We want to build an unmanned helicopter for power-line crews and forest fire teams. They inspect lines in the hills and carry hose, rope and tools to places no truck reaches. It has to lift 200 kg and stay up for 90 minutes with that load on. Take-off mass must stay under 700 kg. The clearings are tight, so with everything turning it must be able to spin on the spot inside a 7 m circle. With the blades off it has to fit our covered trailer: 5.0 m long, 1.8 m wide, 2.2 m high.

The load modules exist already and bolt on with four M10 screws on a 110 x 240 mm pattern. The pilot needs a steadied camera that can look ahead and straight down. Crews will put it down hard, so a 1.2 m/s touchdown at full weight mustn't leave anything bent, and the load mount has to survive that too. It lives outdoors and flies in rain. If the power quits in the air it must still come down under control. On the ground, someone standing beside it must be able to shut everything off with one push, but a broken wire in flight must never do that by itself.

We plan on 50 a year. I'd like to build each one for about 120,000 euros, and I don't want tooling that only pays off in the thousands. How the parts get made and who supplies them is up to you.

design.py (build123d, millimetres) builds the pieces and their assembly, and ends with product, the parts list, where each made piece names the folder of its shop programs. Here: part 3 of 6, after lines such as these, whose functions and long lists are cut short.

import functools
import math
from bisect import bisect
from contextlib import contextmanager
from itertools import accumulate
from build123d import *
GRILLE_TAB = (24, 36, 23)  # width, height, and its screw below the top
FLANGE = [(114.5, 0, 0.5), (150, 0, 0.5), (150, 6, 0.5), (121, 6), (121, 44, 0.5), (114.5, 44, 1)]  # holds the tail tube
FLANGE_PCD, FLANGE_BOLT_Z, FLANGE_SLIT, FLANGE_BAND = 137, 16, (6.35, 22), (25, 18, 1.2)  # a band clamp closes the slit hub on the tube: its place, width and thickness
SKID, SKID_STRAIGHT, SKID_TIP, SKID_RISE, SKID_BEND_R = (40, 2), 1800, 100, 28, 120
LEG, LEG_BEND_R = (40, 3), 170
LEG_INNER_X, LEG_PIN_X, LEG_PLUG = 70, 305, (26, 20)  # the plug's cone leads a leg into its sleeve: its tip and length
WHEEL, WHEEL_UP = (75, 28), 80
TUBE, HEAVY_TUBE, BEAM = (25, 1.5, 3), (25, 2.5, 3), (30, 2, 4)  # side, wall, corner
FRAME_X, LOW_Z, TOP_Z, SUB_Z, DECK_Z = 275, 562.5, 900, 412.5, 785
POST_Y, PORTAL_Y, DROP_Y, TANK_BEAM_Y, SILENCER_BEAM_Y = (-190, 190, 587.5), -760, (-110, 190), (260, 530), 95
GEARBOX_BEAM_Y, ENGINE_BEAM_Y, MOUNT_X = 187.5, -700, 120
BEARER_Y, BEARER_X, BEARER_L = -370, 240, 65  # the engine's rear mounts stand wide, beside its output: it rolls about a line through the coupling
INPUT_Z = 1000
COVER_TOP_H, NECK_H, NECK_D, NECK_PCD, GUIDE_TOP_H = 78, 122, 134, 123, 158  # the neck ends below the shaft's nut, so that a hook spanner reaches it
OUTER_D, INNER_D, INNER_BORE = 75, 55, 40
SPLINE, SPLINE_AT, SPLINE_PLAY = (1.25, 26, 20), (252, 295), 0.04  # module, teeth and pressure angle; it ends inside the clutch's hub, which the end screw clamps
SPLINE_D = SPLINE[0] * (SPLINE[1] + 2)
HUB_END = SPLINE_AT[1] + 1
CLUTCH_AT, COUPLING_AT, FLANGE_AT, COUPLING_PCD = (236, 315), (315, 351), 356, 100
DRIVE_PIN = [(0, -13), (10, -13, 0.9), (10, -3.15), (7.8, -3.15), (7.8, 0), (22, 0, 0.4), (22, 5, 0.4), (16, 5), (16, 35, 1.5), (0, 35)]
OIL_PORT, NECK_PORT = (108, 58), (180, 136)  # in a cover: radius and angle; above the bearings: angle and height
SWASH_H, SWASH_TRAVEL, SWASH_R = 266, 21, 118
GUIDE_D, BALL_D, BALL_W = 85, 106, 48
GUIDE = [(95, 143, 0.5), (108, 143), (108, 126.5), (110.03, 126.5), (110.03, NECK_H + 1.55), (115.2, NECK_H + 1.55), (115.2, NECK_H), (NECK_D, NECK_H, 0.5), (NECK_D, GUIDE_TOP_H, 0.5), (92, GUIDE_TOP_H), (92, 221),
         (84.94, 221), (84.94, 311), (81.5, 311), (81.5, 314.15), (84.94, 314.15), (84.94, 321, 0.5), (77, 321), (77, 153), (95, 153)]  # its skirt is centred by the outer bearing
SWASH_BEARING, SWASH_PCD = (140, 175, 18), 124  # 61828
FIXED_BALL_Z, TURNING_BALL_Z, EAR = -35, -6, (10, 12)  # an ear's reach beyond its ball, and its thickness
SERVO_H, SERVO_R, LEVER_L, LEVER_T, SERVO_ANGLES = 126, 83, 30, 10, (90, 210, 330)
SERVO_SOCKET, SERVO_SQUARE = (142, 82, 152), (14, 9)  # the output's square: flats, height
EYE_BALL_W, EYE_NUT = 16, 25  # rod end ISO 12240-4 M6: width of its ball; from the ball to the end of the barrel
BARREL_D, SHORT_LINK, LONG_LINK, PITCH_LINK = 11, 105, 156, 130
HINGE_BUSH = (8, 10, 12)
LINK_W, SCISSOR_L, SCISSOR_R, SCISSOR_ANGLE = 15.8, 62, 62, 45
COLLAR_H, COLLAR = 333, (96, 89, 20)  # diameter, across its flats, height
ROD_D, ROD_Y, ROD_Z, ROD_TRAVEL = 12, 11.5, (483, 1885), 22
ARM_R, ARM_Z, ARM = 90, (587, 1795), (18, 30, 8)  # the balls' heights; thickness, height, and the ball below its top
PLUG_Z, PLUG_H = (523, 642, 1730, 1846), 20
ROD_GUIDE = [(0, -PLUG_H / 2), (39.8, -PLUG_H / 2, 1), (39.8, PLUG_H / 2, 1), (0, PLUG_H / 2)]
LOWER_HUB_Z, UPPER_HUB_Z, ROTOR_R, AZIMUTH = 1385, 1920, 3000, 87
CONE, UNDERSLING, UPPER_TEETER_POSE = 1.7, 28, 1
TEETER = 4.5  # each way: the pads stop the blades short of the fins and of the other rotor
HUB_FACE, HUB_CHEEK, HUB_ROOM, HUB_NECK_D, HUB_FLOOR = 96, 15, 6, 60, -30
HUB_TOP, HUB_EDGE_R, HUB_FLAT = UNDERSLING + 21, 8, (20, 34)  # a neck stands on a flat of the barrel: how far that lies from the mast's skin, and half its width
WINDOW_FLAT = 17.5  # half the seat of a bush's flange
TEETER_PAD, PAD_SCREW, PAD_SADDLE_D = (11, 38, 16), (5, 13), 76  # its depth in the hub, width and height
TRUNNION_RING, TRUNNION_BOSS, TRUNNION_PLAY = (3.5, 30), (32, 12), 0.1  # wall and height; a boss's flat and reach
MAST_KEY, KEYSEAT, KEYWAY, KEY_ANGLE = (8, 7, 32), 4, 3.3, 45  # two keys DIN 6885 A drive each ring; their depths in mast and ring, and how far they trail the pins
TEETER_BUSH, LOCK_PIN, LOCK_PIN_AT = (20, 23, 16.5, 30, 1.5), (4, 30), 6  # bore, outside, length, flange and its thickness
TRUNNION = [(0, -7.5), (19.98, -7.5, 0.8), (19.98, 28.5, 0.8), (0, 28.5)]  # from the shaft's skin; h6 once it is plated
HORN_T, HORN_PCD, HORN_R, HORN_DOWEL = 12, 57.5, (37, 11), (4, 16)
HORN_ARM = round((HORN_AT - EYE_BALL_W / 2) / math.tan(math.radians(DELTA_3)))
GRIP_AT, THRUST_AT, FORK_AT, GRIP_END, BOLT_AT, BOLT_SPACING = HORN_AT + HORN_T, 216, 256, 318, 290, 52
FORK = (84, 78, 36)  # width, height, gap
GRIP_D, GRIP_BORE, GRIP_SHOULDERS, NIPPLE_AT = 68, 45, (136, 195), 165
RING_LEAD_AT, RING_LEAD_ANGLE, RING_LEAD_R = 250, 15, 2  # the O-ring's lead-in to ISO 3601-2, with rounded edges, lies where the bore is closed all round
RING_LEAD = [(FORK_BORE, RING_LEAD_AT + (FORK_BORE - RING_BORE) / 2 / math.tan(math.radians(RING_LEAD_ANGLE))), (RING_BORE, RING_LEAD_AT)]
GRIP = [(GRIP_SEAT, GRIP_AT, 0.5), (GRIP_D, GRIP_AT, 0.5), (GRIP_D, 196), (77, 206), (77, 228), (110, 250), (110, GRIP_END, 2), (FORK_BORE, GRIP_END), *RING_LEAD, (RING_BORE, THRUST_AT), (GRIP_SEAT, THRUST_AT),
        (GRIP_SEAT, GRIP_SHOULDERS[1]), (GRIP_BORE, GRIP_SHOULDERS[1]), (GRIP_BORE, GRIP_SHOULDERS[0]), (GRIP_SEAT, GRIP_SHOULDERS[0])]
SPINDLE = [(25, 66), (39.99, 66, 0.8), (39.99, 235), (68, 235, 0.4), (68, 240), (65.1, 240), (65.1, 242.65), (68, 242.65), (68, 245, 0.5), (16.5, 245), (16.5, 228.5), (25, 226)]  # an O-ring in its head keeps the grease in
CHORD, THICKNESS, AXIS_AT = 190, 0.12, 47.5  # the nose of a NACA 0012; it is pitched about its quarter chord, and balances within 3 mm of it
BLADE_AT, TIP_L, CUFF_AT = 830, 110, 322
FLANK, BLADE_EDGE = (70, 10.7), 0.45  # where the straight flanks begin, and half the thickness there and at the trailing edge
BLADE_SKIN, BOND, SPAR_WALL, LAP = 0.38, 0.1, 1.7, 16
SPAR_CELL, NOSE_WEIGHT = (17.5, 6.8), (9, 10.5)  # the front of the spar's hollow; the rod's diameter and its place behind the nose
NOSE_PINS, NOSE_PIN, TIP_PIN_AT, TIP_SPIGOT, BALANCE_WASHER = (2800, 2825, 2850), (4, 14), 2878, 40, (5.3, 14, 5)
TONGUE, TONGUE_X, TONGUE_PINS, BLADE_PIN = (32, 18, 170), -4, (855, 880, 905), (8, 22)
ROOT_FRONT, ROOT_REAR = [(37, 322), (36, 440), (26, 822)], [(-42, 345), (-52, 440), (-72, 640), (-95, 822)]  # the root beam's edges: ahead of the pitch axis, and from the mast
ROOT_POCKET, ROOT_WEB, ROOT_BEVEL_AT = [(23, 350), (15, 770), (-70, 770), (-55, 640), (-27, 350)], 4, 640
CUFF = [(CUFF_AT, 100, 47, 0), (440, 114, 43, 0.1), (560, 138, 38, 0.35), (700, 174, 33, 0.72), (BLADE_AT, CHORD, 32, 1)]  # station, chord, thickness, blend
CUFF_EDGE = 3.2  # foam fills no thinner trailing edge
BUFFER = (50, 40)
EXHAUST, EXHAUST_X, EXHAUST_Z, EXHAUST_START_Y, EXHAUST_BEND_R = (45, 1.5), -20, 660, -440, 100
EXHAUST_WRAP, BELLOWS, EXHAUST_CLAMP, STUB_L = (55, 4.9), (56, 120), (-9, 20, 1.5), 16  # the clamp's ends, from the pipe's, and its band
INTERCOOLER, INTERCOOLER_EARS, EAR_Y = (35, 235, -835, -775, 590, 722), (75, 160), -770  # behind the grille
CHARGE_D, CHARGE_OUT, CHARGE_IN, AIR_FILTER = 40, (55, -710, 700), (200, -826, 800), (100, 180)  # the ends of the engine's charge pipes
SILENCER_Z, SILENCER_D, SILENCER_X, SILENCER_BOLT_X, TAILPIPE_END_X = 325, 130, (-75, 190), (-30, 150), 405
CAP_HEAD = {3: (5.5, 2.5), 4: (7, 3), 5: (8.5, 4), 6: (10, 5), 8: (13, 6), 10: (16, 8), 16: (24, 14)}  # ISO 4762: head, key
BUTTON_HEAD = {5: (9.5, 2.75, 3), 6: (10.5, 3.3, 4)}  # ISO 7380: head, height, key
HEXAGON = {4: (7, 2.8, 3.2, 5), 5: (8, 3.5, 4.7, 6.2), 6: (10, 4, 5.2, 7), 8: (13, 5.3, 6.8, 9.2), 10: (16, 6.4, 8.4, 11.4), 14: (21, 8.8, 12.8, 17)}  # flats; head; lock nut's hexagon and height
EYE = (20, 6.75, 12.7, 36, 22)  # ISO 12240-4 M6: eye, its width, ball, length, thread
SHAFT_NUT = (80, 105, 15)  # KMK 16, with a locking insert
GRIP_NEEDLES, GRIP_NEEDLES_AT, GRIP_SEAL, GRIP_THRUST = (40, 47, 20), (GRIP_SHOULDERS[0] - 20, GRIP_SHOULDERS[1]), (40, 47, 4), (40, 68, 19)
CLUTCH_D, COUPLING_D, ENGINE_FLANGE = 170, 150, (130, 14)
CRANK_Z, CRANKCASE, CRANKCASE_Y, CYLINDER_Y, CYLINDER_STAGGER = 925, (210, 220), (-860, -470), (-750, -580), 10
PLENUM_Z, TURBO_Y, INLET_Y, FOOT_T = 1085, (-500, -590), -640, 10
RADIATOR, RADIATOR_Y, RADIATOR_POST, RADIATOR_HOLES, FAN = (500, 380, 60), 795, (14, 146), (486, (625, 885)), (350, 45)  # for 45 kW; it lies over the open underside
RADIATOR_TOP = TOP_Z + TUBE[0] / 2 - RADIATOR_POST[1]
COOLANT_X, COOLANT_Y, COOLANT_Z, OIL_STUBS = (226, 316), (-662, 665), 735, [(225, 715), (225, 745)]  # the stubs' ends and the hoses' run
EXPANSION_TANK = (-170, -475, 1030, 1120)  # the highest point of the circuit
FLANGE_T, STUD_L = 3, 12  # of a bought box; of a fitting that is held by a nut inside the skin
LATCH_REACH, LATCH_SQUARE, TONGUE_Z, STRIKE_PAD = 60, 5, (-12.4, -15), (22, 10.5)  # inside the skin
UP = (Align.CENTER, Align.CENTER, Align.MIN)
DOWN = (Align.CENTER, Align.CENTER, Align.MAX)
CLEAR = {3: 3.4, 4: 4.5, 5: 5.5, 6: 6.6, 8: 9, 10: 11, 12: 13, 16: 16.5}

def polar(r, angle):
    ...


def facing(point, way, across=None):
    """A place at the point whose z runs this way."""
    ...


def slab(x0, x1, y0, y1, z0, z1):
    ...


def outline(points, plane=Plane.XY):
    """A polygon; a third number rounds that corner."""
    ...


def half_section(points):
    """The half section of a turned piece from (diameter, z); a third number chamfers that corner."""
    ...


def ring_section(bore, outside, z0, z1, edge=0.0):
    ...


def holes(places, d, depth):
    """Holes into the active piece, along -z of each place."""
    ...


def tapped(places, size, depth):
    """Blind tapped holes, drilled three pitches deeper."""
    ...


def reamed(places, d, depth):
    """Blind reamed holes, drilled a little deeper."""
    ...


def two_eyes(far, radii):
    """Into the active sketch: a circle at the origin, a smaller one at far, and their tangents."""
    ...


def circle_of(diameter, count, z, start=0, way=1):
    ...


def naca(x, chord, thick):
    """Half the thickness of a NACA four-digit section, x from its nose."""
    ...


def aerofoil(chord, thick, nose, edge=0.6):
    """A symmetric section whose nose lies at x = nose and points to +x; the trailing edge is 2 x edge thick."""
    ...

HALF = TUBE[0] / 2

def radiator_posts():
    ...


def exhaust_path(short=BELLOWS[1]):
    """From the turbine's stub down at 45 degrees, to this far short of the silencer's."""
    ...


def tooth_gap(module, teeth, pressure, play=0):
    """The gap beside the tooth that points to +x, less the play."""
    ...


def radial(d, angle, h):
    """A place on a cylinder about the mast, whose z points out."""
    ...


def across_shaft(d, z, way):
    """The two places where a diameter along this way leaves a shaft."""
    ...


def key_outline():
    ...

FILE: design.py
def make_drive_pin():
    with BuildPart() as part:
        revolve(half_section(DRIVE_PIN), Axis.Z)
        with Locations((0, 14.5, 2.5), (0, -14.5, 2.5)):
            Box(30, 10, 5, mode=Mode.SUBTRACT)  # for a 19 mm spanner
    return part.part


# ================================================================ pitch controls
EYE_SIDE = EYE_BALL_W / 2
RING_EARS = (90, 270, SCISSOR_ANGLE)


def make_swash_guide():
    with BuildPart() as part:
        revolve(half_section(GUIDE), Axis.Z)
        holes(circle_of(NECK_PCD, 6, GUIDE_TOP_H, 30), CLEAR[5], GUIDE_TOP_H - NECK_H)
        holes([radial(NECK_D, *NECK_PORT)], 12, 16)
    return part.part


def ball_arc(d, z0, z1):
    at = lambda z: (math.sqrt(d * d / 4 - z * z), 0, z)
    return Edge.make_three_point_arc(at(z0), at((z0 + z1) / 2), at(z1))


def around_arc(arc, points):
    """A half section: the arc, and straights from its end through (diameter, z) back to its start."""
    return Face(Wire([arc, *Wire.make_polygon([arc @ 1, *((d / 2, 0, z) for d, z in points), arc @ 0], close=False).edges()]))


def ball_section():
    return around_arc(ball_arc(BALL_D, -BALL_W / 2, BALL_W / 2), [(GUIDE_D + 1, BALL_W / 2), (GUIDE_D, BALL_W / 2 - 0.5), (GUIDE_D, 0.5 - BALL_W / 2), (GUIDE_D + 1, -BALL_W / 2)])


def make_swash_ball():
    with BuildPart() as part:
        revolve(ball_section(), Axis.Z)
    return part.part


def ears(angles, r0, z0, z1, ball_z):
    """Radial ears on the active ring, each tapped M6 for a rod end that lies on its radius."""
    for angle in angles:
        turn = Rot(0, 0, angle)
        extrude(turn * outline([(r0, EYE_SIDE), (SWASH_R + EAR[0], EYE_SIDE, 2), (SWASH_R + EAR[0], EYE_SIDE + EAR[1], 2), (r0, EYE_SIDE + EAR[1])], Plane.XY.offset(z0)), amount=z1 - z0)
        holes([turn * facing((SWASH_R, EYE_SIDE, ball_z), (0, -1, 0))], 6, EAR[1])


def round_ear_roots(part, r, z0, z1, radius=7):
    roots = [e for e in part.edges().filter_by(Axis.Z) if abs(math.hypot(e.center().X, e.center().Y) - r) < 0.01 and z0 < e.center().Z < z1
             and any(f.geom_type == GeomType.PLANE and abs(f.normal_at().Z) < 0.1 and any(e.is_same(g) for g in f.edges()) for f in part.faces())]
    fillet(roots, radius)


FIXED_FLANGE = (150, FIXED_BALL_Z - 7, FIXED_BALL_Z + 7)


def fixed_ring_section(flange):
    bore, width = SWASH_BEARING[0] + 0.02, SWASH_BEARING[2]  # k6
    _, low, high = FIXED_FLANGE
    return around_arc(ball_arc(BALL_D + 0.1, -12, 0), [(bore - 1, 0), (bore, -0.5), (bore, -width), (148, -width), (148, high), (flange, high), (flange, low), (128, low), (112, -24), (112, -12)])


def make_fixed_ring():
    flange, low, high = FIXED_FLANGE
    with BuildPart() as part:
        revolve(fixed_ring_section(flange), Axis.Z)
        ears(SERVO_ANGLES, flange / 2 - 6, low, high, FIXED_BALL_Z)
        round_ear_roots(part, flange / 2, low, high)
        tapped(circle_of(SWASH_PCD, 6, 0), 5, 12)
    return part.part


def ball_cap_section():
    return around_arc(ball_arc(BALL_D + 0.1, 0, 10), [(147, 10), (148, 9.5), (148, 0)])


def make_ball_cap():
    """The upper half of the ball's seat; it also clamps the bearing's inner ring."""
    with BuildPart() as part:
        revolve(ball_cap_section(), Axis.Z)
        holes(circle_of(SWASH_PCD, 6, 10), CLEAR[5], 10)
    return part.part


TURNING_RING = (194, -26, 4)


def turning_ring_section(outside):
    seat, width = SWASH_BEARING[1] - 0.03, SWASH_BEARING[2]  # N7
    _, low, high = TURNING_RING
    return half_section([(166, high), (166, 0), (seat, 0), (seat, -width), (180, -width), (180, -width - 4.15), (seat, -width - 4.15), (seat, low, 0.5), (outside, low), (outside, high)])


def make_turning_ring():
    outside, low, high = TURNING_RING
    with BuildPart() as part:
        revolve(turning_ring_section(outside), Axis.Z)
        ears(RING_EARS, outside / 2 - 5, TURNING_BALL_Z - 10, high, TURNING_BALL_Z)
        round_ear_roots(part, outside / 2, TURNING_BALL_Z - 10, high)
    return part.part


def make_drive_collar():
    d, flats, height = COLLAR
    with BuildPart() as part:
        with BuildSketch():
            Circle(d / 2)
            Rectangle(flats, 2 * d, mode=Mode.INTERSECT)
            add(Rot(0, 0, SCISSOR_ANGLE) * outline([(40, -LINK_W / 2), (SCISSOR_R + 9, -LINK_W / 2, 2), (SCISSOR_R + 9, LINK_W / 2, 2), (40, LINK_W / 2)]))
            fillet([v for v in vertices() if abs(math.hypot(v.X, v.Y) - d / 2) < 0.01 and v.X > 20 and v.Y > 20], 2.5)
            Circle(OUTER_D / 2 + 0.03, mode=Mode.SUBTRACT)
        extrude(amount=height / 2, both=True)
        holes(across_shaft(flats, 0, (1, 0, 0)), 10.2, 15)
        holes([Rot(0, 0, SCISSOR_ANGLE) * facing((SCISSOR_R, LINK_W / 2, 0), (0, 1, 0))], 6, LINK_W)
    return part.part


def make_scissor_arm():
    """From its pivot along x; the knee is tapped M6."""
    with BuildPart() as part:
        with BuildSketch():
            with Locations((SCISSOR_L / 2, 0)):
                SlotCenterToCenter(SCISSOR_L, 16)
        extrude(amount=LINK_W)
        holes([Pos(0, 0, LINK_W)], HINGE_BUSH[1], LINK_W)
        holes([Pos(SCISSOR_L, 0, LINK_W)], 6, LINK_W)
    return part.part


def hinged_link(length):
    """Hinged at its origin; a rod end is screwed into its far end."""
    end = length - EYE_NUT
    with BuildPart() as part:
        with BuildSketch():
            Circle(8)
            add(outline([(0, -8), (end, -6), (end, 6), (0, 8)]))
        extrude(amount=LINK_W / 2, both=True)
        holes([Pos(0, 0, LINK_W / 2)], HINGE_BUSH[1], LINK_W)
        tapped([facing((end, 0, 0), (1, 0, 0))], 6, 16)
    return part.part


def make_scissor_link():
    return hinged_link(SCISSOR_L)


def make_guide_link():
    """The one servo link that is hinged at its lever: it keeps the fixed ring from turning."""
    return hinged_link(SHORT_LINK)


def make_servo_lever():
    with BuildPart() as part:
        with BuildSketch():
            two_eyes(Vector(LEVER_L, 0), (15, 8))
            RectangleRounded(SERVO_SQUARE[0], SERVO_SQUARE[0], 1, mode=Mode.SUBTRACT)
        extrude(amount=LEVER_T)
        holes([Pos(LEVER_L, 0, LEVER_T)], 6, LEVER_T)
    return part.part


def barrel_section(half):
    return half_section([(0, -half), (BARREL_D, -half, 0.5), (BARREL_D, half, 0.5), (0, half)])


def barrel(link):
    half = link / 2 - EYE_NUT
    with BuildPart() as part:
        revolve(barrel_section(half), Axis.Z)
        tapped([facing((0, 0, s * half), (0, 0, s)) for s in (1, -1)], 6, 16)
    return part.part


def make_link_barrel():
    return barrel(SHORT_LINK)


def make_long_barrel():
    return barrel(LONG_LINK)


def make_rod_guide():
    with BuildPart() as part:
        revolve(half_section(ROD_GUIDE), Axis.Z)
        holes([Pos(0, s * ROD_Y, PLUG_H / 2) for s in (1, -1)], ROD_D + 0.1, PLUG_H)
        holes([facing((25, 0, 0), (1, 0, 0))], 8.1, 50)
        holes([Pos(*polar(16, angle), PLUG_H / 2) for angle in (33, 213)], 4, PLUG_H)  # rain drains down the mast
    return part.part


ARM_SCREW_DZ = -14


def make_control_rod():
    with BuildPart() as part:
        with Locations((0, 0, ROD_Z[0])):
            Cylinder(ROD_D / 2, ROD_Z[1] - ROD_Z[0], align=UP)
        holes([facing((0, ROD_D, z + ARM_SCREW_DZ), (0, 1, 0)) for z in ARM_Z], 5, 2 * ROD_D)
    return part.part


def make_rod_arm():
    """Sits on a control rod and reaches out along y through the slot in the mast; z = 0 at its ball."""
    thick, height, top = ARM
    low, waist = top - height, INNER_D / 2 + 4
    with BuildPart() as part:
        extrude(outline([(2.5, low), (waist, low), (waist, -7.5, 3), (ARM_R + 8, -7.5, 7), (ARM_R + 8, top, 7), (2.5, top)], Plane.YZ), amount=thick / 2, both=True)
        add(slab(-thick, 0, ARM_R - 16, ARM_R + 20, low, height), mode=Mode.SUBTRACT)
        holes([Pos(0, ROD_Y, top)], ROD_D + 0.03, height)
        holes([facing((0, waist, ARM_SCREW_DZ), (0, 1, 0))], 5.2, waist - ROD_Y)
        holes([facing((0, ARM_R, 0), (-1, 0, 0))], 6, thick / 2)
    return part.part


# ================================================================ rotor heads and blades: x runs out along the span in a hub, z in a spindle, grip or blade
def spindle_place(end):
    """A blade's pitch axis in its hub."""
    return Rot(0, 0, 90 - 90 * end) * Rot(0, -CONE, 0)


def along_span(s, y=0, z=0, way=1):
    return facing((s, y, z), (way, 0, 0), (0, 1, 0))


def pad_place(shaft, end):
    """A stop's seat in its hub: in the window's wall, at the hub's floor."""
    return Rot(0, 0, 90 - 90 * end) * Pos(shaft / 2 + HUB_ROOM, 0, HUB_FLOOR)


def pad_outline(grow=0):
    depth, width, _ = TEETER_PAD
    return outline([(-8, -width / 2 - grow), (depth, -width / 2 - grow, 4.2 - grow), (depth, width / 2 + grow, 4.2 - grow), (-8, width / 2 + grow)])


def pad_screws(z=0):
    return [facing((PAD_SCREW[0], side * PAD_SCREW[1], z), (0, 0, -1)) for side in (1, -1)]


def hub_window(shaft):
    """Half its width between the cheeks."""
    return shaft / 2 + TRUNNION_BOSS[1] + TRUNNION_PLAY + TEETER_BUSH[4]


def hub_flank(shaft):
    """Three points of the barrel's arc on the +y side; it runs a little past the flats."""
    end = shaft / 2 + HUB_FLAT[0] + 2
    return [(-end, HUB_FLAT[1]), (0, hub_window(shaft) + HUB_CHEEK), (end, HUB_FLAT[1])]


def hub(shaft):
    """A barrel about the mast, with a round neck for each grip."""
    r, flank = shaft / 2, hub_flank(shaft)
    side, flat, other = flank[1][1], r + HUB_FLAT[0], [(x, -y) for x, y in flank]
    with BuildPart() as part:
        with BuildSketch(Plane.XY.offset(HUB_FLOOR)):
            with BuildLine():
                for points in (flank, other):
                    ThreePointArc(*points)
                for k in (0, -1):
                    Line(flank[k], other[k])
            make_face()
        extrude(amount=HUB_TOP - HUB_FLOOR)
        fillet(part.edges().group_by(Axis.Z)[-1].filter_by(GeomType.CIRCLE), HUB_EDGE_R)
        for end in (1, -1):
            with Locations(spindle_place(end) * along_span(flat)):
                Box(4 * side, 4 * side, 10, align=UP, mode=Mode.SUBTRACT)
                Cylinder(HUB_NECK_D / 2, HUB_FACE - flat, align=UP)
        with BuildSketch():
            RectangleRounded(shaft + 2 * HUB_ROOM, 2 * hub_window(shaft), r + HUB_ROOM - WINDOW_FLAT)
        extrude(amount=70, both=True, mode=Mode.SUBTRACT)
        holes(across_shaft(2 * side, UNDERSLING, (0, 1, 0)), TEETER_BUSH[1], HUB_CHEEK + 1)
        for seat in (pad_place(shaft, end) for end in (1, -1)):
            extrude(seat * pad_outline(0.1), amount=TEETER_PAD[2], mode=Mode.SUBTRACT)
            tapped([seat * place for place in pad_screws(TEETER_PAD[2])], 4, 10.5)
        faces_ = [spindle_place(end) * along_span(HUB_FACE) for end in (1, -1)]
        holes(faces_, GRIP_NEEDLES[0], HUB_FACE - SPINDLE[0][1])
        holes(faces_, 16, HUB_FACE - r)  # M16
    return part.part


def make_lower_hub():
    return hub(OUTER_D)


def make_upper_hub():
    return hub(INNER_D)


def make_teeter_pad():
    """A hard stop; its saddle leans as the mast does when it meets it."""
    hinge = Vector(-HUB_ROOM - PAD_SADDLE_D / 2, 0, UNDERSLING - HUB_FLOOR)
    with BuildPart() as part:
        extrude(pad_outline(), amount=TEETER_PAD[2])
        holes([Pos(hinge) * Rot(0, -TEETER, 0)], PAD_SADDLE_D, 100)
        holes(pad_screws(), CLEAR[4], TEETER_PAD[2])
    return part.part


def trunnion_ring(shaft, keys_at):
    """Keyed to the mast; it holds the two pins over its bosses and the mast's wall."""
    (wall, height), (flat, reach), r = TRUNNION_RING, TRUNNION_BOSS, shaft / 2
    with BuildPart() as part:
        with BuildSketch():
            RectangleRounded(2 * (r + wall), 2 * (r + reach), r + wall - flat / 2)
            Circle(r + 0.02, mode=Mode.SUBTRACT)
            Rectangle(2 * (r + KEYWAY), MAST_KEY[0], rotation=keys_at, mode=Mode.SUBTRACT)
        extrude(amount=height / 2, both=True)
        holes(across_shaft(2 * (r + reach), 0, (0, 1, 0)), TEETER_BUSH[0], reach + 5)
        holes([Pos(0, side * (r + LOCK_PIN_AT), height / 2) for side in (1, -1)], LOCK_PIN[0], height)
    return part.part


def make_lower_trunnion_ring():
    return trunnion_ring(OUTER_D, 90 + KEY_ANGLE)


def make_upper_trunnion_ring():
    return trunnion_ring(INNER_D, 90 - KEY_ANGLE)


def make_trunnion_pin():
    """A spring pin locks it in the ring; the thread is for a puller."""
    with BuildPart() as part:
        revolve(half_section(TRUNNION), Axis.Z)
        holes([facing((15, 0, LOCK_PIN_AT), (1, 0, 0))], LOCK_PIN[0], 30)
        tapped([Pos(0, 0, TRUNNION[-1][1])], 6, 8)
    return part.part


def make_spindle():
    """Along z, measured from the mast."""
    with BuildPart() as part:
        revolve(half_section(SPINDLE), Axis.Z)
    return part.part


def nipple_place():
    return facing((-GRIP_D / 2, 0, NIPPLE_AT), (-1, 0, 0))


def grip_section():
    face = half_section(GRIP)
    return face.fillet_2d(RING_LEAD_R, [face.vertices().sort_by_distance((d / 2, 0, z))[0] for d, z in RING_LEAD])


def make_blade_grip():
    """Along z, measured from the mast; the blade bolts run along y."""
    width, height, gap = FORK
    with BuildPart() as part:
        revolve(grip_section(), Axis.Z)
        Box(width, height, 2 * GRIP_END + 2, mode=Mode.INTERSECT)
        extrude(outline([(-gap / 2, FORK_AT, 10), (gap / 2, FORK_AT, 10), (gap / 2, GRIP_END + 5), (-gap / 2, GRIP_END + 5)], Plane.YZ), amount=width, both=True, mode=Mode.SUBTRACT)
        holes([facing((s * BOLT_SPACING / 2, height / 2, BOLT_AT), (0, 1, 0)) for s in (1, -1)], 14, height)
        tapped(circle_of(HORN_PCD, 4, GRIP_AT, 45, -1), 5, 13)
        reamed(circle_of(HORN_PCD, 2, GRIP_AT, 90, -1), HORN_DOWEL[0], HORN_DOWEL[1] / 2 + 0.5)
        holes([nipple_place()], 6, 14)  # M6
    return part.part


def make_pitch_horn():
    """Reaches along x, toward the leading edge; z = 0 is the side of the hub, where the rod end lies."""
    with BuildPart() as part:
        with BuildSketch():
            two_eyes(Vector(HORN_ARM, 0), HORN_R)
        extrude(amount=HORN_T)
        holes([Pos(0, 0, HORN_T)], GRIP_NEEDLES[0] + 0.5, HORN_T)
        holes(circle_of(HORN_PCD, 2, HORN_T, 90), HORN_DOWEL[0], HORN_T)
        holes(circle_of(HORN_PCD, 4, HORN_T, 45), CLEAR[5], HORN_T)
        holes([Pos(HORN_ARM, 0, HORN_T)], 6.1, HORN_T)
        holes(circle_of(HORN_PCD, 4, 0, 45, -1), 9.5, 5.5)
    return part.part


FLANK_SLOPE = (FLANK[1] - BLADE_EDGE) / (CHORD - FLANK[0])


def flank_half(x):
    return BLADE_EDGE + FLANK_SLOPE * (CHORD - x)


def blade_half(x):
    """Half the blade's thickness, x behind its nose."""
    return min(naca(x, CHORD, THICKNESS), flank_half(x))


def flank_place(side):
    """On the outside of a flank, at its front: x runs aft along it, and y out of it."""
    return facing((AXIS_AT - FLANK[0], side * FLANK[1], 0), (0, 0, -side), (-1, -side * FLANK_SLOPE, 0))


def blade_section(share=1):
    """At this share of its size."""
    xs = [*(AXIS_AT * (k / 7) ** 2 for k in range(8)), FLANK[0]]
    at = lambda x, y: Vector(AXIS_AT - CHORD + share * (CHORD - x), share * y)
    steps = [(side, x) for side in (1, -1) for x in xs[::-side][side < 0:]]
    ways = [Vector(side, FLANK_SLOPE) * (2 * share * math.sqrt(FLANK[0])) for side in (1, -1)]
    nose = Edge.make_spline([at(x, side * blade_half(x)) for side, x in steps], ways, parameters=[-side * math.sqrt(x) for side, x in steps], scale=False)
    return Face(Wire([nose, *Wire.make_polygon([nose @ 1, at(CHORD, -BLADE_EDGE), at(CHORD, BLADE_EDGE), nose @ 0], close=False).edges()]))


def wedge(x0, x1, under):
    """What lies this far under both flanks, between two distances from the nose."""
    return outline([(AXIS_AT - x, side * (flank_half(x) - under)) for side in (1, -1) for x in (x0, x1)[::side]])


def root_bevel(side):
    """What is milled from one side of the root, so that its rear tongue lies under a skin."""
    window = outline([(4, ROOT_BEVEL_AT, 10), (100, ROOT_BEVEL_AT, 10), (100, BLADE_AT + TONGUE[2] + 25, 10), (4, BLADE_AT + TONGUE[2] + 25, 10)], Plane.XZ.offset(BLADE_SKIN + BOND))
    cut = flank_place(-1) * Solid.extrude(window, (0, 12, 0))
    return cut if side < 0 else cut.mirror(Plane.XZ)


def root_pocket():
    return outline([(*corner, 10) for corner in ROOT_POCKET], Plane.XZ)

@functools.cache
def root_beam():
    """The blade root's beam, along z from the mast, with the leading edge toward +x. It is wide, to be stiff in the rotor's plane; one tongue goes into the spar, the other between the skins."""
    (width, _, gap), (wide, thick, length) = FORK, TONGUE
    half, start, shoulder, end, rear = gap / 2 - 0.05, FORK_AT + 6, ROOT_FRONT[-1][1], BLADE_AT + length, AXIS_AT - FLANK[0] - LAP - 1
    side = [(half, start, 6), (half, CUFF_AT + 10, 60), (thick / 2, ROOT_BEVEL_AT - 10, 60), (thick / 2, end, 1)]
    tongues = [(TONGUE_X + wide / 2, shoulder, 6.5), (TONGUE_X + wide / 2, end, 2), (TONGUE_X - wide / 2, end, 2), (TONGUE_X - wide / 2, shoulder, 6.5), (rear, shoulder, 6.5), (rear, end, 2), (ROOT_REAR[-1][0], end, 2)]
    plan = [(width / 2, start), (width / 2, BOLT_AT + 14), *((*corner, 20) for corner in ROOT_FRONT[:-1]), ROOT_FRONT[-1], *tongues, *((*corner, 20) for corner in ROOT_REAR[::-1]), (-width / 2, start)]
    with BuildPart(mode=Mode.PRIVATE) as part:
        extrude(outline([*side, *((-y, *rest) for y, *rest in side[::-1])], Plane.YZ), amount=CHORD, both=True)
        extrude(outline(plan, Plane.XZ), amount=gap, both=True, mode=Mode.INTERSECT)
        for way in (1, -1):
            extrude(Pos(0, way * ROOT_WEB / 2, 0) * root_pocket(), amount=gap, dir=(0, way, 0), mode=Mode.SUBTRACT)
            add(root_bevel(way), mode=Mode.SUBTRACT)
    return part.part


def through_blade(x, stations):
    return [facing((x, 30, s), (0, 1, 0)) for s in stations]


def make_blade_root():
    with BuildPart() as part:
        add(root_beam())
        holes([place for side in (1, -1) for place in through_blade(side * BOLT_SPACING / 2, [BOLT_AT])], 14, 60)
        holes(through_blade(TONGUE_X, TONGUE_PINS), BLADE_PIN[0], 60)
    return part.part


def make_blade_spar():
    """The skins lap onto the two lips at its back."""
    front, back, half, under = TONGUE_X + TONGUE[0] / 2 + 0.15, TONGUE_X - TONGUE[0] / 2 - 0.15, TONGUE[1] / 2 + 0.15, BLADE_SKIN + BOND
    cell = [(AXIS_AT - SPAR_CELL[0], SPAR_CELL[1], 1), (front, half), (back, half, 0.5)]
    with BuildPart() as part:
        with BuildSketch(Plane.XY.offset(BLADE_AT)):
            add(blade_section())
            split(bisect_by=Plane.YZ.offset(AXIS_AT - FLANK[0] + BOND))
            add(wedge(FLANK[0] - 1, FLANK[0] + LAP, under))
            add(wedge(FLANK[0] - 0.5, FLANK[0] + LAP + 1, under + SPAR_WALL), mode=Mode.SUBTRACT)
            add(outline([*cell, *((x, -y, *rest) for x, y, *rest in cell[::-1])]), mode=Mode.SUBTRACT)
            with Locations((AXIS_AT - NOSE_WEIGHT[1], 0)):
                Circle(NOSE_WEIGHT[0] / 2 + 0.2, mode=Mode.SUBTRACT)
        extrude(amount=ROTOR_R - TIP_L - BLADE_AT)
        holes(through_blade(TONGUE_X, (*TONGUE_PINS, TIP_PIN_AT)), BLADE_PIN[0], 60)
        holes(through_blade(AXIS_AT - NOSE_WEIGHT[1], NOSE_PINS), NOSE_PIN[0], 60)
    return part.part


def make_blade_skin():
    """Its outside is y = 0. The two skins of a blade are bonded to each other along the trailing edge."""
    with BuildPart() as part:
        Box(round(math.hypot(CHORD - FLANK[0], FLANK[1] - BLADE_EDGE), 1), BLADE_SKIN, ROTOR_R - TIP_L - BLADE_AT, align=(Align.MIN, Align.MAX, Align.CENTER))
    return part.part


def make_blade_afterbody():
    """The core between the skins, outboard of the root's tongue."""
    start = BLADE_AT + TONGUE[2] + 0.5
    with BuildPart() as part:
        extrude(Pos(0, 0, start) * wedge(FLANK[0] + LAP + 0.5, CHORD - 12, BLADE_SKIN + BOND), amount=ROTOR_R - TIP_L - start)
    return part.part


def make_nose_weight():
    """Bonded in, and held by three cross pins where the spar has least to carry."""
    with BuildPart() as part:
        with Locations((AXIS_AT - NOSE_WEIGHT[1], 0, BLADE_AT)):
            Cylinder(NOSE_WEIGHT[0] / 2, ROTOR_R - TIP_L - BLADE_AT, align=UP)
        holes(through_blade(AXIS_AT - NOSE_WEIGHT[1], NOSE_PINS), NOSE_PIN[0], 60)
    return part.part


def cuff_section(z, chord, thick, blend):
    """Between a rounded block (blend 0) and the aerofoil (blend 1)."""
    nose, top = AXIS_AT - (1 - blend) * 1.5, []
    for k in range(15):
        s = (1 - math.cos(math.pi * k / 14)) / 2
        share = (1 - blend) * (1 - abs(2 * s - 1) ** 6) ** (1 / 4) + blend * blade_half(s * CHORD) / (CHORD * THICKNESS / 2)
        top.append(Vector(nose - s * chord, thick / 2 * share + CUFF_EDGE / 2 * s ** 2, z))
    skin = Edge.make_spline([*top[::-1], *(Vector(p.X, -p.Y, z) for p in top[1:])], parameters=list(range(29)))
    return Wire([skin, Edge.make_line(skin @ 1, skin @ 0)])


def cuff_body():
    return Solid.make_loft([cuff_section(*row) for row in CUFF])


def make_blade_cuff():
    """A fairing of hard-skinned foam, moulded round the root."""
    with BuildPart() as part:
        add(cuff_body())
        add(root_beam(), mode=Mode.SUBTRACT)
    return part.part


def balance_places():
    """On the end of the tip's spigot, which the washers press against in flight."""
    return [facing((TONGUE_X + side * TONGUE[0] / 4, 0, ROTOR_R - TIP_L - TIP_SPIGOT), (0, 0, -1)) for side in (1, -1)]


def make_blade_tip():
    """Hollow and swept back; its spigot is bonded and dowelled in the spar, once its washers have brought the blade to the master's moment."""
    start, stages = ROTOR_R - TIP_L, ((0, 1), (0.5, 0.88), (1, 0.55))
    with BuildPart() as part:
        add(Solid.make_loft([(Pos(0, 0, start + along * TIP_L) * blade_section(share)).outer_wire() for along, share in stages]))
        room = Solid.make_loft([(Pos(0, 0, start + along * TIP_L) * aerofoil(0.68 * share * CHORD, (THICKNESS - 4.2 / share / CHORD) / 0.68, AXIS_AT - CHORD * (1 - share) - 4)).outer_wire() for along, share in stages])
        add(room & slab(-CHORD, CHORD, -20, 20, start + 4, ROTOR_R - 2), mode=Mode.SUBTRACT)
        with Locations((TONGUE_X, 0, start)):
            Box(TONGUE[0] - 0.1, TONGUE[1] - 0.1, TIP_SPIGOT, align=DOWN)
        holes([facing((x, 0, start), (0, 0, -1)) for x in (-32, -46)], 8, 5)  # the powder comes out here
        holes(through_blade(TONGUE_X, [TIP_PIN_AT]), BLADE_PIN[0] + 0.4, 60)
        holes(balance_places(), 3.7, 19)
    return part.part


# ================================================================ standard parts
def turned(points):
    with BuildPart() as part:
        revolve(half_section(points), Axis.Z)
    return part.part


def shank(d, length):
    return [(0, -length), (d, -length, min(0.12 * d, 0.6)), (d, 0)]


def hexagon(flats, z0, z1, mode=Mode.ADD):
    with BuildSketch(Plane.XY.offset(z0), mode=Mode.PRIVATE) as sketch:
        RegularPolygon(flats / 2, 6, major_radius=False)
    extrude(sketch.sketch, amount=z1 - z0, dir=(0, 0, 1), mode=mode)


def make_cap_screw(d, length):
    head, key = CAP_HEAD[d]
    with BuildPart() as part:
        revolve(half_section([*shank(d, length), (head, 0), (head, d, 0.09 * d), (0, d)]), Axis.Z)
        hexagon(key, 0.45 * d, d, Mode.SUBTRACT)
    return part.part


def make_button_screw(d, length):
    head, height, key = BUTTON_HEAD[d]
    with BuildPart() as part:
        revolve(half_section([*shank(d, length), (head, 0), (head, 0.15 * height), (0.9 * head, 0.4 * height), (0.7 * head, 0.8 * height), (0.42 * head, height), (0, height)]), Axis.Z)
        hexagon(key, 0.4 * height, height, Mode.SUBTRACT)
    return part.part


def make_hexagon_bolt(d, length):
    with BuildPart() as part:
        revolve(half_section([*shank(d, length), (0, 0)]), Axis.Z)
        hexagon(HEXAGON[d][0], 0, HEXAGON[d][1])
    return part.part


def make_lock_nut(d):
    flats, _, body, height = HEXAGON[d]
    with BuildPart() as part:
        hexagon(flats, 0, body)
        revolve(half_section([(0, body), (0.94 * flats, body), (0.8 * flats, height), (0, height)]), Axis.Z)
        holes([Pos(0, 0, height)], d, height)
    return part.part


def make_thin_nut(d, flats, height):
    with BuildPart() as part:
        hexagon(flats, 0, height)
        holes([Pos(0, 0, height)], d, height)
    return part.part


def make_tapping_screw():
    with BuildPart() as part:
        revolve(half_section([(0, -19), (4.8, -16), (4.8, 0), (9.5, 0), (9.5, 2), (6, 3.7), (0, 3.7)]), Axis.Z)
        with Locations(Pos(0, 0, 3.7), Pos(0, 0, 3.7) * Rot(0, 0, 90)):
            Box(4.6, 1, 4, mode=Mode.SUBTRACT)
    return part.part


def make_shoulder_screw(d, length, thread):
    """ISO 7379; its shoulder seats on z = 0."""
    head, key = CAP_HEAD[d][0], d / 2
    top = length + 0.7 * d
    with BuildPart() as part:
        revolve(half_section([*shank(thread, d + 3), (d - 0.04, 0, 0.2), (d - 0.04, length), (head, length), (head, top, 0.5), (0, top)]), Axis.Z)
        hexagon(key, top - 0.4 * d, top, Mode.SUBTRACT)
    return part.part


def make_ring(bore, outside, width, edge=0.0):
    """A washer, a bush or a bearing's ring."""
    with BuildPart() as part:
        revolve(ring_section(bore, outside, 0, width, edge), Axis.Z)
    return part.part


def make_needle_bearing(bore, outside, width):
    return make_ring(bore + 0.04, outside, width, 0.6)


def make_dowel(d, length):
    return turned([(0, 0), (d, 0, d / 10), (d, length, d / 10), (0, length)])


def make_parallel_key():
    with BuildPart() as part:
        extrude(key_outline(), amount=MAST_KEY[1])
        chamfer(part.edges().group_by(Axis.Z)[0] + part.edges().group_by(Axis.Z)[-1], 0.3)
    return part.part


def make_o_ring(bore, cord):
    with BuildPart() as part:
        Torus((bore + cord) / 2, cord / 2)
    return part.part


def make_inner_ring(bore, outside, width):
    """A ball bearing's inner ring; the balls and shields are drawn with the outer one."""
    return make_ring(bore, bore + 0.3 * (outside - bore), width, 0.3)


def make_outer_ring(bore, outside, width):
    inner, land = bore + 0.3 * (outside - bore) + 0.6, bore + 0.7 * (outside - bore)
    return turned([(inner, 0.6), (land, 0.6), (land, 0), (outside, 0, 0.3), (outside, width, 0.3), (land, width), (land, width - 0.6), (inner, width - 0.6)])


def make_lip_seal(shaft, outside, width):
    """DIN 3760 A; the lip faces the oil at z = 0."""
    across = lambda share: shaft + share * (outside - shaft)
    return turned([(across(0.76), 0), (outside, 0, 0.3), (outside, width, 0.3), (across(0.2), width), (across(0.2), 0.7 * width), (shaft, 0.28 * width), (across(0.2), 0.05 * width), (across(0.4), 0.05 * width),
                   (across(0.4), 0.72 * width), (across(0.76), 0.72 * width)])


def make_circlip(groove, free_edge, thick):
    """Sprung into its groove; free_edge is the diameter of its other edge."""
    lug = (groove + free_edge) / 4
    with BuildPart() as part:
        with BuildSketch():
            Circle(max(groove, free_edge) / 2)
            Circle(min(groove, free_edge) / 2, mode=Mode.SUBTRACT)
            Rectangle(0.14 * groove, groove, align=(Align.CENTER, Align.MAX), mode=Mode.SUBTRACT)
            with Locations([polar(lug, -90 + s * 14) for s in (1, -1)]):
                Circle(abs(groove - free_edge) / 9, mode=Mode.SUBTRACT)
        extrude(amount=thick)
    return part.part


def make_shaft_nut():
    bore, outside, width = SHAFT_NUT
    with BuildPart() as part:
        revolve(half_section([(bore, 0), (89, 0), (outside, 4), (outside, width, 0.5), (bore, width)]), Axis.Z)
        with PolarLocations(outside / 2, 4):
            Box(7, 8, 2 * width, mode=Mode.SUBTRACT)
    return part.part


def make_rod_end_eye():
    """Its bore runs along y, its stud along -z."""
    d, width, ball, length, thread = EYE
    with BuildPart() as part:
        Cylinder(d / 2, width, rotation=(90, 0, 0))
        revolve(half_section([(0, -length), (6, -length, 0.7), (6, thread - length), (6.6, -11), (6.6, -8), (0, -8)]), Axis.Z)
        Sphere(ball / 2 + 0.03, rotation=(90, 0, 0), mode=Mode.SUBTRACT)
    return part.part


def make_rod_end_ball():
    """Drawn as one with its two spacers."""
    with BuildPart() as part:
        Sphere(EYE[2] / 2, rotation=(90, 0, 0))
        Cylinder(4.1, EYE_BALL_W, rotation=(90, 0, 0))
        Cylinder(3.02, EYE_BALL_W, rotation=(90, 0, 0), mode=Mode.SUBTRACT)
    return part.part


def make_flanged_bush(bore, outside, length, flange, thick):
    """Its flange's back is z = 0."""
    return turned([(bore + 0.04, thick - length, 0.3), (outside, thick - length, 0.5), (outside, 0), (flange, 0), (flange, thick), (bore + 0.04, thick, 0.5)])


def make_turnbuckle():
    half = PITCH_LINK / 2 - EYE_NUT
    with BuildPart() as part:
        hexagon(HEXAGON[6][0], -half, half)
        holes([Pos(0, 0, half)], 6, 2 * half)
    return part.part


def make_grease_nipple():
    with BuildPart() as part:
        revolve(half_section([*shank(6, 5.5), (6, 3), (4.4, 5.5), (6.5, 7), (6.5, 8.5), (4, 10), (0, 10)]), Axis.Z)
        hexagon(7, 0, 3)
    return part.part


def tube_plug(size, head):
    """Its ribs are squeezed by the tube."""
    bore = size[0] - 2 * size[1]
    ribs = [point for z in (-14, -9.5, -5) for point in ((bore - 1, z), (bore + 1, z + 2), (bore + 1, z + 3), (bore - 1, z + 3))]
    return turned([(0, -2), (bore - 8, -2), (bore - 8, -14), *ribs, (bore - 1, 0), (size[0], 0), head, (0, head[1])])


def make_skid_plug():
    return tube_plug(SKID, (SKID[0], 5, 2))


def make_leg_plug():
    return tube_plug(LEG, LEG_PLUG)


def make_band_clamp():
    """Drawn tight; its bolt lies on the -y side."""
    (_, width, thick), d = FLANGE_BAND, FLANGE[3][0]
    with BuildPart() as part:
        revolve(ring_section(d, d + 2 * thick, 0, width), Axis.Z)
        block(-20, 20, -d / 2 - 13, -d / 2 - 0.5, 1, width - 1, 5)
        rod((-34, -d / 2 - 6, width / 2), (30, -d / 2 - 6, width / 2), 6)
    return part.part


def make_wheel():
    d, width = WHEEL
    with BuildPart() as part:
        revolve(half_section([(10.1, 0), (24, 0), (24, 5), (d - 22, 5), (d - 22, 1), (d, 1), (d, width - 1), (d - 22, width - 1), (d - 22, width - 5), (24, width - 5), (24, width), (10.1, width)]), Axis.Z)
        fillet(part.edges().filter_by(GeomType.CIRCLE).group_by(SortBy.RADIUS)[-1], 9)
    return part.part


def make_grommet(hole, t):
    bore, lip = hole - 8, hole + 8
    return turned([(bore, -2), (lip, -2, 1), (lip, 0), (hole, 0), (hole, t), (lip, t), (lip, t + 2, 1), (bore, t + 2)])


def make_lead_grommet(width, leads):
    """Fills a window of the board's cover, whose wall lies in its groove. It is slit below each hole, and drawn stretched round the thickest lead."""
    with BuildPart() as part:
        add(slab(-width / 2, width / 2, -1, 1, 0, 30))
        for y in (-2.5, 1):
            add(slab(-width / 2 - 1.5, width / 2 + 1.5, y, y + 1.5, 0, 31.5))
        holes([facing((x, 5, PORT_Z - TRAY_TOP), (0, 1, 0)) for x in leads], 7, 10)
    return part.part


def make_strike_pad():
    """Its dome leads the latch's tongue in."""
    d, height = STRIKE_PAD
    with BuildPart() as part:
        Cylinder(d / 2, height, align=UP)
        fillet(part.edges().sort_by(Axis.Z)[-1], 5)
    return part.part


# ================================================================ bought units: only their outsides are drawn
def rod(a, b, d, mode=Mode.ADD):
    with Locations(facing(a, Vector(b) - Vector(a))):
        Cylinder(d / 2, (Vector(b) - Vector(a)).length, align=UP, mode=mode)


def block(x0, x1, y0, y1, z0, z1, r, along=Axis.Z):
    """A box whose edges along one axis are rounded."""
    box = slab(*sorted((x0, x1)), *sorted((y0, y1)), *sorted((z0, z1)))
    add(box.fillet(r, box.edges().filter_by(along)))


def pipe(points, d, radius):
    with BuildLine(mode=Mode.PRIVATE) as line:
        FilletPolyline(*points, radius=radius)
    add(Solid.sweep(Wire.make_circle(d / 2, Plane(points[0], z_dir=Vector(points[1]) - Vector(points[0]))), line.wire()))


def engine_feet():
    """Where the engine stands on its buffers: two low in front, and two beside the output."""
    return [(side * x, y, z + BEAM[0] + BUFFER[1]) for x, y, z in ((MOUNT_X, ENGINE_BEAM_Y, LOW_Z - BEAM[0] / 2), (BEARER_X, BEARER_Y, TOP_Z + HALF)) for side in (1, -1)]


def make_engine():
    """A turbocharged flat four, drawn where it stands."""
    (width, height), (front, back), nose = CRANKCASE, CRANKCASE_Y, -FLANGE_AT - 40
    floor = CRANK_Z - height / 2
    with BuildPart() as part:
        block(-width / 2, width / 2, front, back, floor, floor + height, 45, Axis.Y)
        add(Solid.make_loft([Wire.make_circle(r, Plane((0, y, z), z_dir=(0, 1, 0))) for r, y, z in ((100, back - 5, INPUT_Z - 45), (52, nose, INPUT_Z))]))  # reduction gear
        rod((0, front, CRANK_Z), (0, front - 65, CRANK_Z), 170)  # generator
        rod((0, front - 65, CRANK_Z - 30), (0, front - 95, CRANK_Z - 30), 76)  # water pump
        block(-70, 70, -675, -505, floor - 62, floor + 5, 25)  # sump
        block(-110, 110, -512, back - 5, floor + height - 5, floor + height + 45, 8)  # controller
        rod((0, -810, PLENUM_Z), (0, -520, PLENUM_Z), 84)
        for side in (1, -1):
            for y in (y + side * CYLINDER_STAGGER for y in CYLINDER_Y):
                rod((side * 100, y, CRANK_Z), (side * 210, y, CRANK_Z), 96)
                for k in range(6):
                    rod((side * (118 + 14 * k), y, CRANK_Z), (side * (122 + 14 * k), y, CRANK_Z), 126)
                block(side * 205, side * 262, y - 64, y + 64, CRANK_Z - 62, CRANK_Z + 62, 18, Axis.X)
                block(side * 260, side * 286, y - 50, y + 50, CRANK_Z - 42, CRANK_Z + 42, 24, Axis.X)
                pipe([(side * 20, y, PLENUM_Z), (side * 232, y, PLENUM_Z - 22), (side * 232, y, CRANK_Z + 55)], 36, 45)
            pipe([(side * x, COOLANT_Y[0], z) for x, z in ((80, 845), (160, 845), (160, COOLANT_Z), (COOLANT_X[0], COOLANT_Z))], 25, 25)
            rod((side * 232, CYLINDER_Y[0], CRANK_Z - 74), (side * 232, CYLINDER_Y[1], CRANK_Z - 74), 42)  # manifolds and turbine wear blankets
            pipe([(side * 230, -545, CRANK_Z - 55), (side * 230, -545, 760), (EXHAUST_X + side * 25, TURBO_Y[0] - 4, EXHAUST_Z + 15)], 38, 50)
        for y, d in zip(TURBO_Y, (120, 104)):
            rod((EXHAUST_X, y - 24, EXHAUST_Z), (EXHAUST_X, y + 24, EXHAUST_Z), d)
        rod((EXHAUST_X, INLET_Y, EXHAUST_Z), (EXHAUST_X, EXHAUST_START_Y - 1, EXHAUST_Z), 50)
        rod((EXHAUST_X, EXHAUST_START_Y - 1, EXHAUST_Z), (EXHAUST_X, EXHAUST_START_Y + STUB_L, EXHAUST_Z), EXHAUST[0] - 2 * EXHAUST[1] - 0.2)
        pipe([(EXHAUST_X + 20, TURBO_Y[1], CHARGE_OUT[2] - 15), (CHARGE_OUT[0], TURBO_Y[1], CHARGE_OUT[2]), CHARGE_OUT], CHARGE_D - 2, 30)
        pipe([CHARGE_IN, (*CHARGE_IN[:2], PLENUM_Z - 25), (0, CHARGE_IN[1] + 28, PLENUM_Z)], CHARGE_D - 2, 50)
        block(-60, 60, -712, -678, floor - 55, floor + 5, 10)  # oil cooler, in the coolant's circuit
        x, y, low, high = EXPANSION_TANK
        for z0, z1, d in ((low, high, 80), (high, high + 18, 44)):  # with its pressure cap
            rod((x, y, z0), (x, y, z1), d)
        rod((x, y, low + 10), (-232, CYLINDER_Y[1] + 30, CRANK_Z + 45), 16)
        for x, y, z in engine_feet():
            side, heel = math.copysign(1, x), abs(x) - 36
            block(side * (heel - 12), x + side * 20, y - 14, y + 14, z, z + FOOT_T, 6)
            foot, root, d = Vector(side * heel, y, z + 5), Vector(side * 80, y, floor + 30) if z < floor else Vector(side * 10, back + 32, INPUT_Z - 12), 30 if z < floor else 58
            add(Solid.make_cone(10, d / 2, (root - foot).length, Plane(foot, z_dir=root - foot)))
            holes([Pos(x, y, z + FOOT_T)], CLEAR[10], FOOT_T)
        rod((0, nose + 20, INPUT_Z), (0, nose - 30, INPUT_Z), 40.2, Mode.SUBTRACT)
    return part.part


def make_engine_output():
    """Along z, measured from the mast."""
    d, thick = ENGINE_FLANGE
    with BuildPart() as part:
        revolve(half_section([(0, FLANGE_AT), (d, FLANGE_AT, 1), (d, FLANGE_AT + thick, 1), (40, FLANGE_AT + thick), (40, FLANGE_AT + 69.8), (0, FLANGE_AT + 69.8)]), Axis.Z)
        holes(drive_pins(), 10, thick)
    return part.part


def drive_pins():
    return circle_of(COUPLING_PCD, 3, FLANGE_AT, 60, -1)


def make_clutch():
    """Drawn engaged, as one piece."""
    (start, end), bore = CLUTCH_AT, SPLINE_D + 0.4
    ribs = [(d, start + 16 + 10 * k + dz) for k in range(5) for d, dz in ((CLUTCH_D - 12, 0), (CLUTCH_D, 0), (CLUTCH_D, 5), (CLUTCH_D - 12, 5))]
    with BuildPart() as part:
        revolve(half_section([(bore, start), (60, start), (60, start + 8), (CLUTCH_D - 12, start + 8, 3), *ribs, (CLUTCH_D - 12, end, 3), (52, end), (52, HUB_END), (bore, HUB_END)]), Axis.Z)
        tooth = Solid.extrude(Pos(0, 0, SPLINE_AT[0]) * tooth_gap(*SPLINE, SPLINE_PLAY), (0, 0, HUB_END - SPLINE_AT[0]))
        with PolarLocations(0, SPLINE[1]):
            add(tooth)
        holes(circle_of(COUPLING_PCD, 3, end), 10, 22)
    return part.part


def make_coupling():
    start, end = COUPLING_AT
    with BuildPart() as part:
        revolve(ring_section(56, COUPLING_D, start, end, 4), Axis.Z)
        holes(circle_of(COUPLING_PCD, 3, end), CLEAR[10], end - start)
        holes(circle_of(COUPLING_PCD, 3, end), 18, 12)
        holes(circle_of(COUPLING_PCD, 3, end, 60), 16, end - start)
    return part.part


def make_buffer(size, thread, depth):
    d, height = size
    with BuildPart() as part:
        revolve(half_section([(0, 0), (d, 0), (d, height / 10), (0.84 * d, height / 2), (d, 0.9 * height), (d, height), (0, height)]), Axis.Z)
        holes([Pos(0, 0, height), facing((0, 0, 0), (0, 0, -1))], thread, depth)
    return part.part


def make_silencer():
    """Drawn where it hangs, with its tailpipe and two hangers."""
    r, (x0, x1), under = SILENCER_D / 2, SILENCER_X, SUB_Z - HALF
    with BuildPart() as part:
        rod((x0, 0, SILENCER_Z), (x1, 0, SILENCER_Z), SILENCER_D)
        fillet(part.edges().filter_by(GeomType.CIRCLE), 18)
        rod((x1, 0, SILENCER_Z), (TAILPIPE_END_X, 0, SILENCER_Z), 48)
        rod((x1 + 10, 0, SILENCER_Z), (TAILPIPE_END_X, 0, SILENCER_Z), 44, Mode.SUBTRACT)
        rod((EXHAUST_X, 0, SILENCER_Z), exhaust_path(0)[-1], EXHAUST[0] + 4)
        for x in SILENCER_BOLT_X:
            extrude(outline([(r - 25, SILENCER_Z + 25), (SILENCER_BEAM_Y + 14, under - 10), (SILENCER_BEAM_Y + 14, under), (SILENCER_BEAM_Y - 25, under), (r - 40, SILENCER_Z + 45)], Plane.YZ.offset(x)), amount=10, both=True)
            holes([Pos(x, SILENCER_BEAM_Y, under)], 5, 12)
    return part.part


def make_bellows():
    (d, length), (neck, wall) = BELLOWS, EXHAUST
    folds = [(across, 15 + 10 * k + dz) for k in range(9) for across, dz in ((neck, 1), (d, 3), (d, 7), (neck, 9))]
    return turned([(neck - 2 * wall, 0), (neck, 0), *folds, (neck, length), (neck - 2 * wall, length)])


def make_exhaust_clamp():
    """A stepped band over the joint of turbine and pipe, drawn tight; z = 0 at the pipe's end."""
    (start, end, band), d = EXHAUST_CLAMP, EXHAUST[0]
    with BuildPart() as part:
        revolve(half_section([(50, start), (50 + 2 * band, start), (50 + 2 * band, 1), (d + 2 * band, 3), (d + 2 * band, end), (d, end), (d, -0.5), (50, -0.5)]), Axis.Z)
        block(-9, 9, d / 2 + 0.5, d / 2 + 15, 3, end, 3)
    return part.part


def make_air_filter():
    """Its neck grips the compressor's inlet, which ends at z = 0."""
    d, length = AIR_FILTER
    pleats = [(across, 14 + 10 * k + dz) for k in range(14) for across, dz in ((d, 0), (d - 8, 5))]
    return turned([(50, -20), (58, -20), (58, -16), (60, -16), (60, -6), (58, -6), (58, 4), (d, 8), *pleats, (d, length - 26), (d, length - 20, 3), (0, length - 20), (0, length - 24), (50, length - 24)])


def make_intercooler():
    """Drawn where it hangs; its fan draws air in through the grille."""
    x0, x1, front, back, bottom, top = INTERCOOLER
    screw_z, fan = DECK_Z - TUBE[0] - GRILLE_TAB[2], (x1 - 70, back, (bottom + top) / 2)
    with BuildPart() as part:
        block(*INTERCOOLER, 8, Axis.Y)
        with Locations([((x0 + x1) / 2, front, bottom + 16 + 14.3 * k) for k in range(8)]):
            Box(x1 - x0 - 60, 10, 9, mode=Mode.SUBTRACT)
        rod(fan, Vector(fan) + (0, 28, 0), 120)
        rod(Vector(fan) + (0, 8, 0), Vector(fan) + (0, 28, 0), 112, Mode.SUBTRACT)
        rod((CHARGE_OUT[0], back - 5, CHARGE_OUT[2]), (CHARGE_OUT[0], back + 20, CHARGE_OUT[2]), CHARGE_D - 2)
        rod((*CHARGE_IN[:2], top - 30), (*CHARGE_IN[:2], top + 22), CHARGE_D - 2)
        for x in INTERCOOLER_EARS:
            block(x - 10, x + 10, back - 4, EAR_Y, top - 1, screw_z - 10, 2, Axis.Y)
            block(x - 10, x + 10, EAR_Y - FLANGE_T, EAR_Y, top, screw_z + 10, 4, Axis.Y)
            holes([facing((x, EAR_Y, screw_z), (0, 1, 0))], CLEAR[5], FLANGE_T)
    return part.part


def make_radiator():
    """Coolant and oil core, drawn where it hangs; its fan blows downward."""
    (width, length, depth), (fan, fan_depth) = RADIATOR, FAN
    front, back, under, edge = RADIATOR_Y - length / 2, RADIATOR_Y + length / 2, RADIATOR_TOP - depth, RADIATOR_HOLES[0] / 2 + 12
    with BuildPart() as part:
        block(-width / 2, width / 2, front, back, under, RADIATOR_TOP, 8)
        for x, y in radiator_posts():  # room for the screws, and in front for the stubs
            add(slab(*sorted((math.copysign(205 if y < RADIATOR_Y else 228, x), 2 * x)), y - 22, y + (62 if y < RADIATOR_Y else 22), under, RADIATOR_TOP), mode=Mode.SUBTRACT)
        block(-edge, edge, front, back, RADIATOR_TOP - FLANGE_T, RADIATOR_TOP, 10)
        with Locations([(0, front + 19 + 18 * k, RADIATOR_TOP) for k in range(20)]):
            Box(width - 100, 13, 8, mode=Mode.SUBTRACT)
        rod((0, RADIATOR_Y, under), (0, RADIATOR_Y, under - fan_depth), fan)
        rod((0, RADIATOR_Y, under - 10), (0, RADIATOR_Y, under - fan_depth), fan - 10, Mode.SUBTRACT)
        rod((0, RADIATOR_Y, under), (0, RADIATOR_Y, under - fan_depth), 110)
        rod((-COOLANT_X[0], COOLANT_Y[1], COOLANT_Z), (COOLANT_X[0], COOLANT_Y[1], COOLANT_Z), 25)
        for x, y in OIL_STUBS:
            rod((x, y, RADIATOR_TOP), (x, y, RADIATOR_TOP + 16), 11)
        holes([Pos(x, y, RADIATOR_TOP) for x, y in radiator_posts()], CLEAR[5], FLANGE_T)
    return part.part
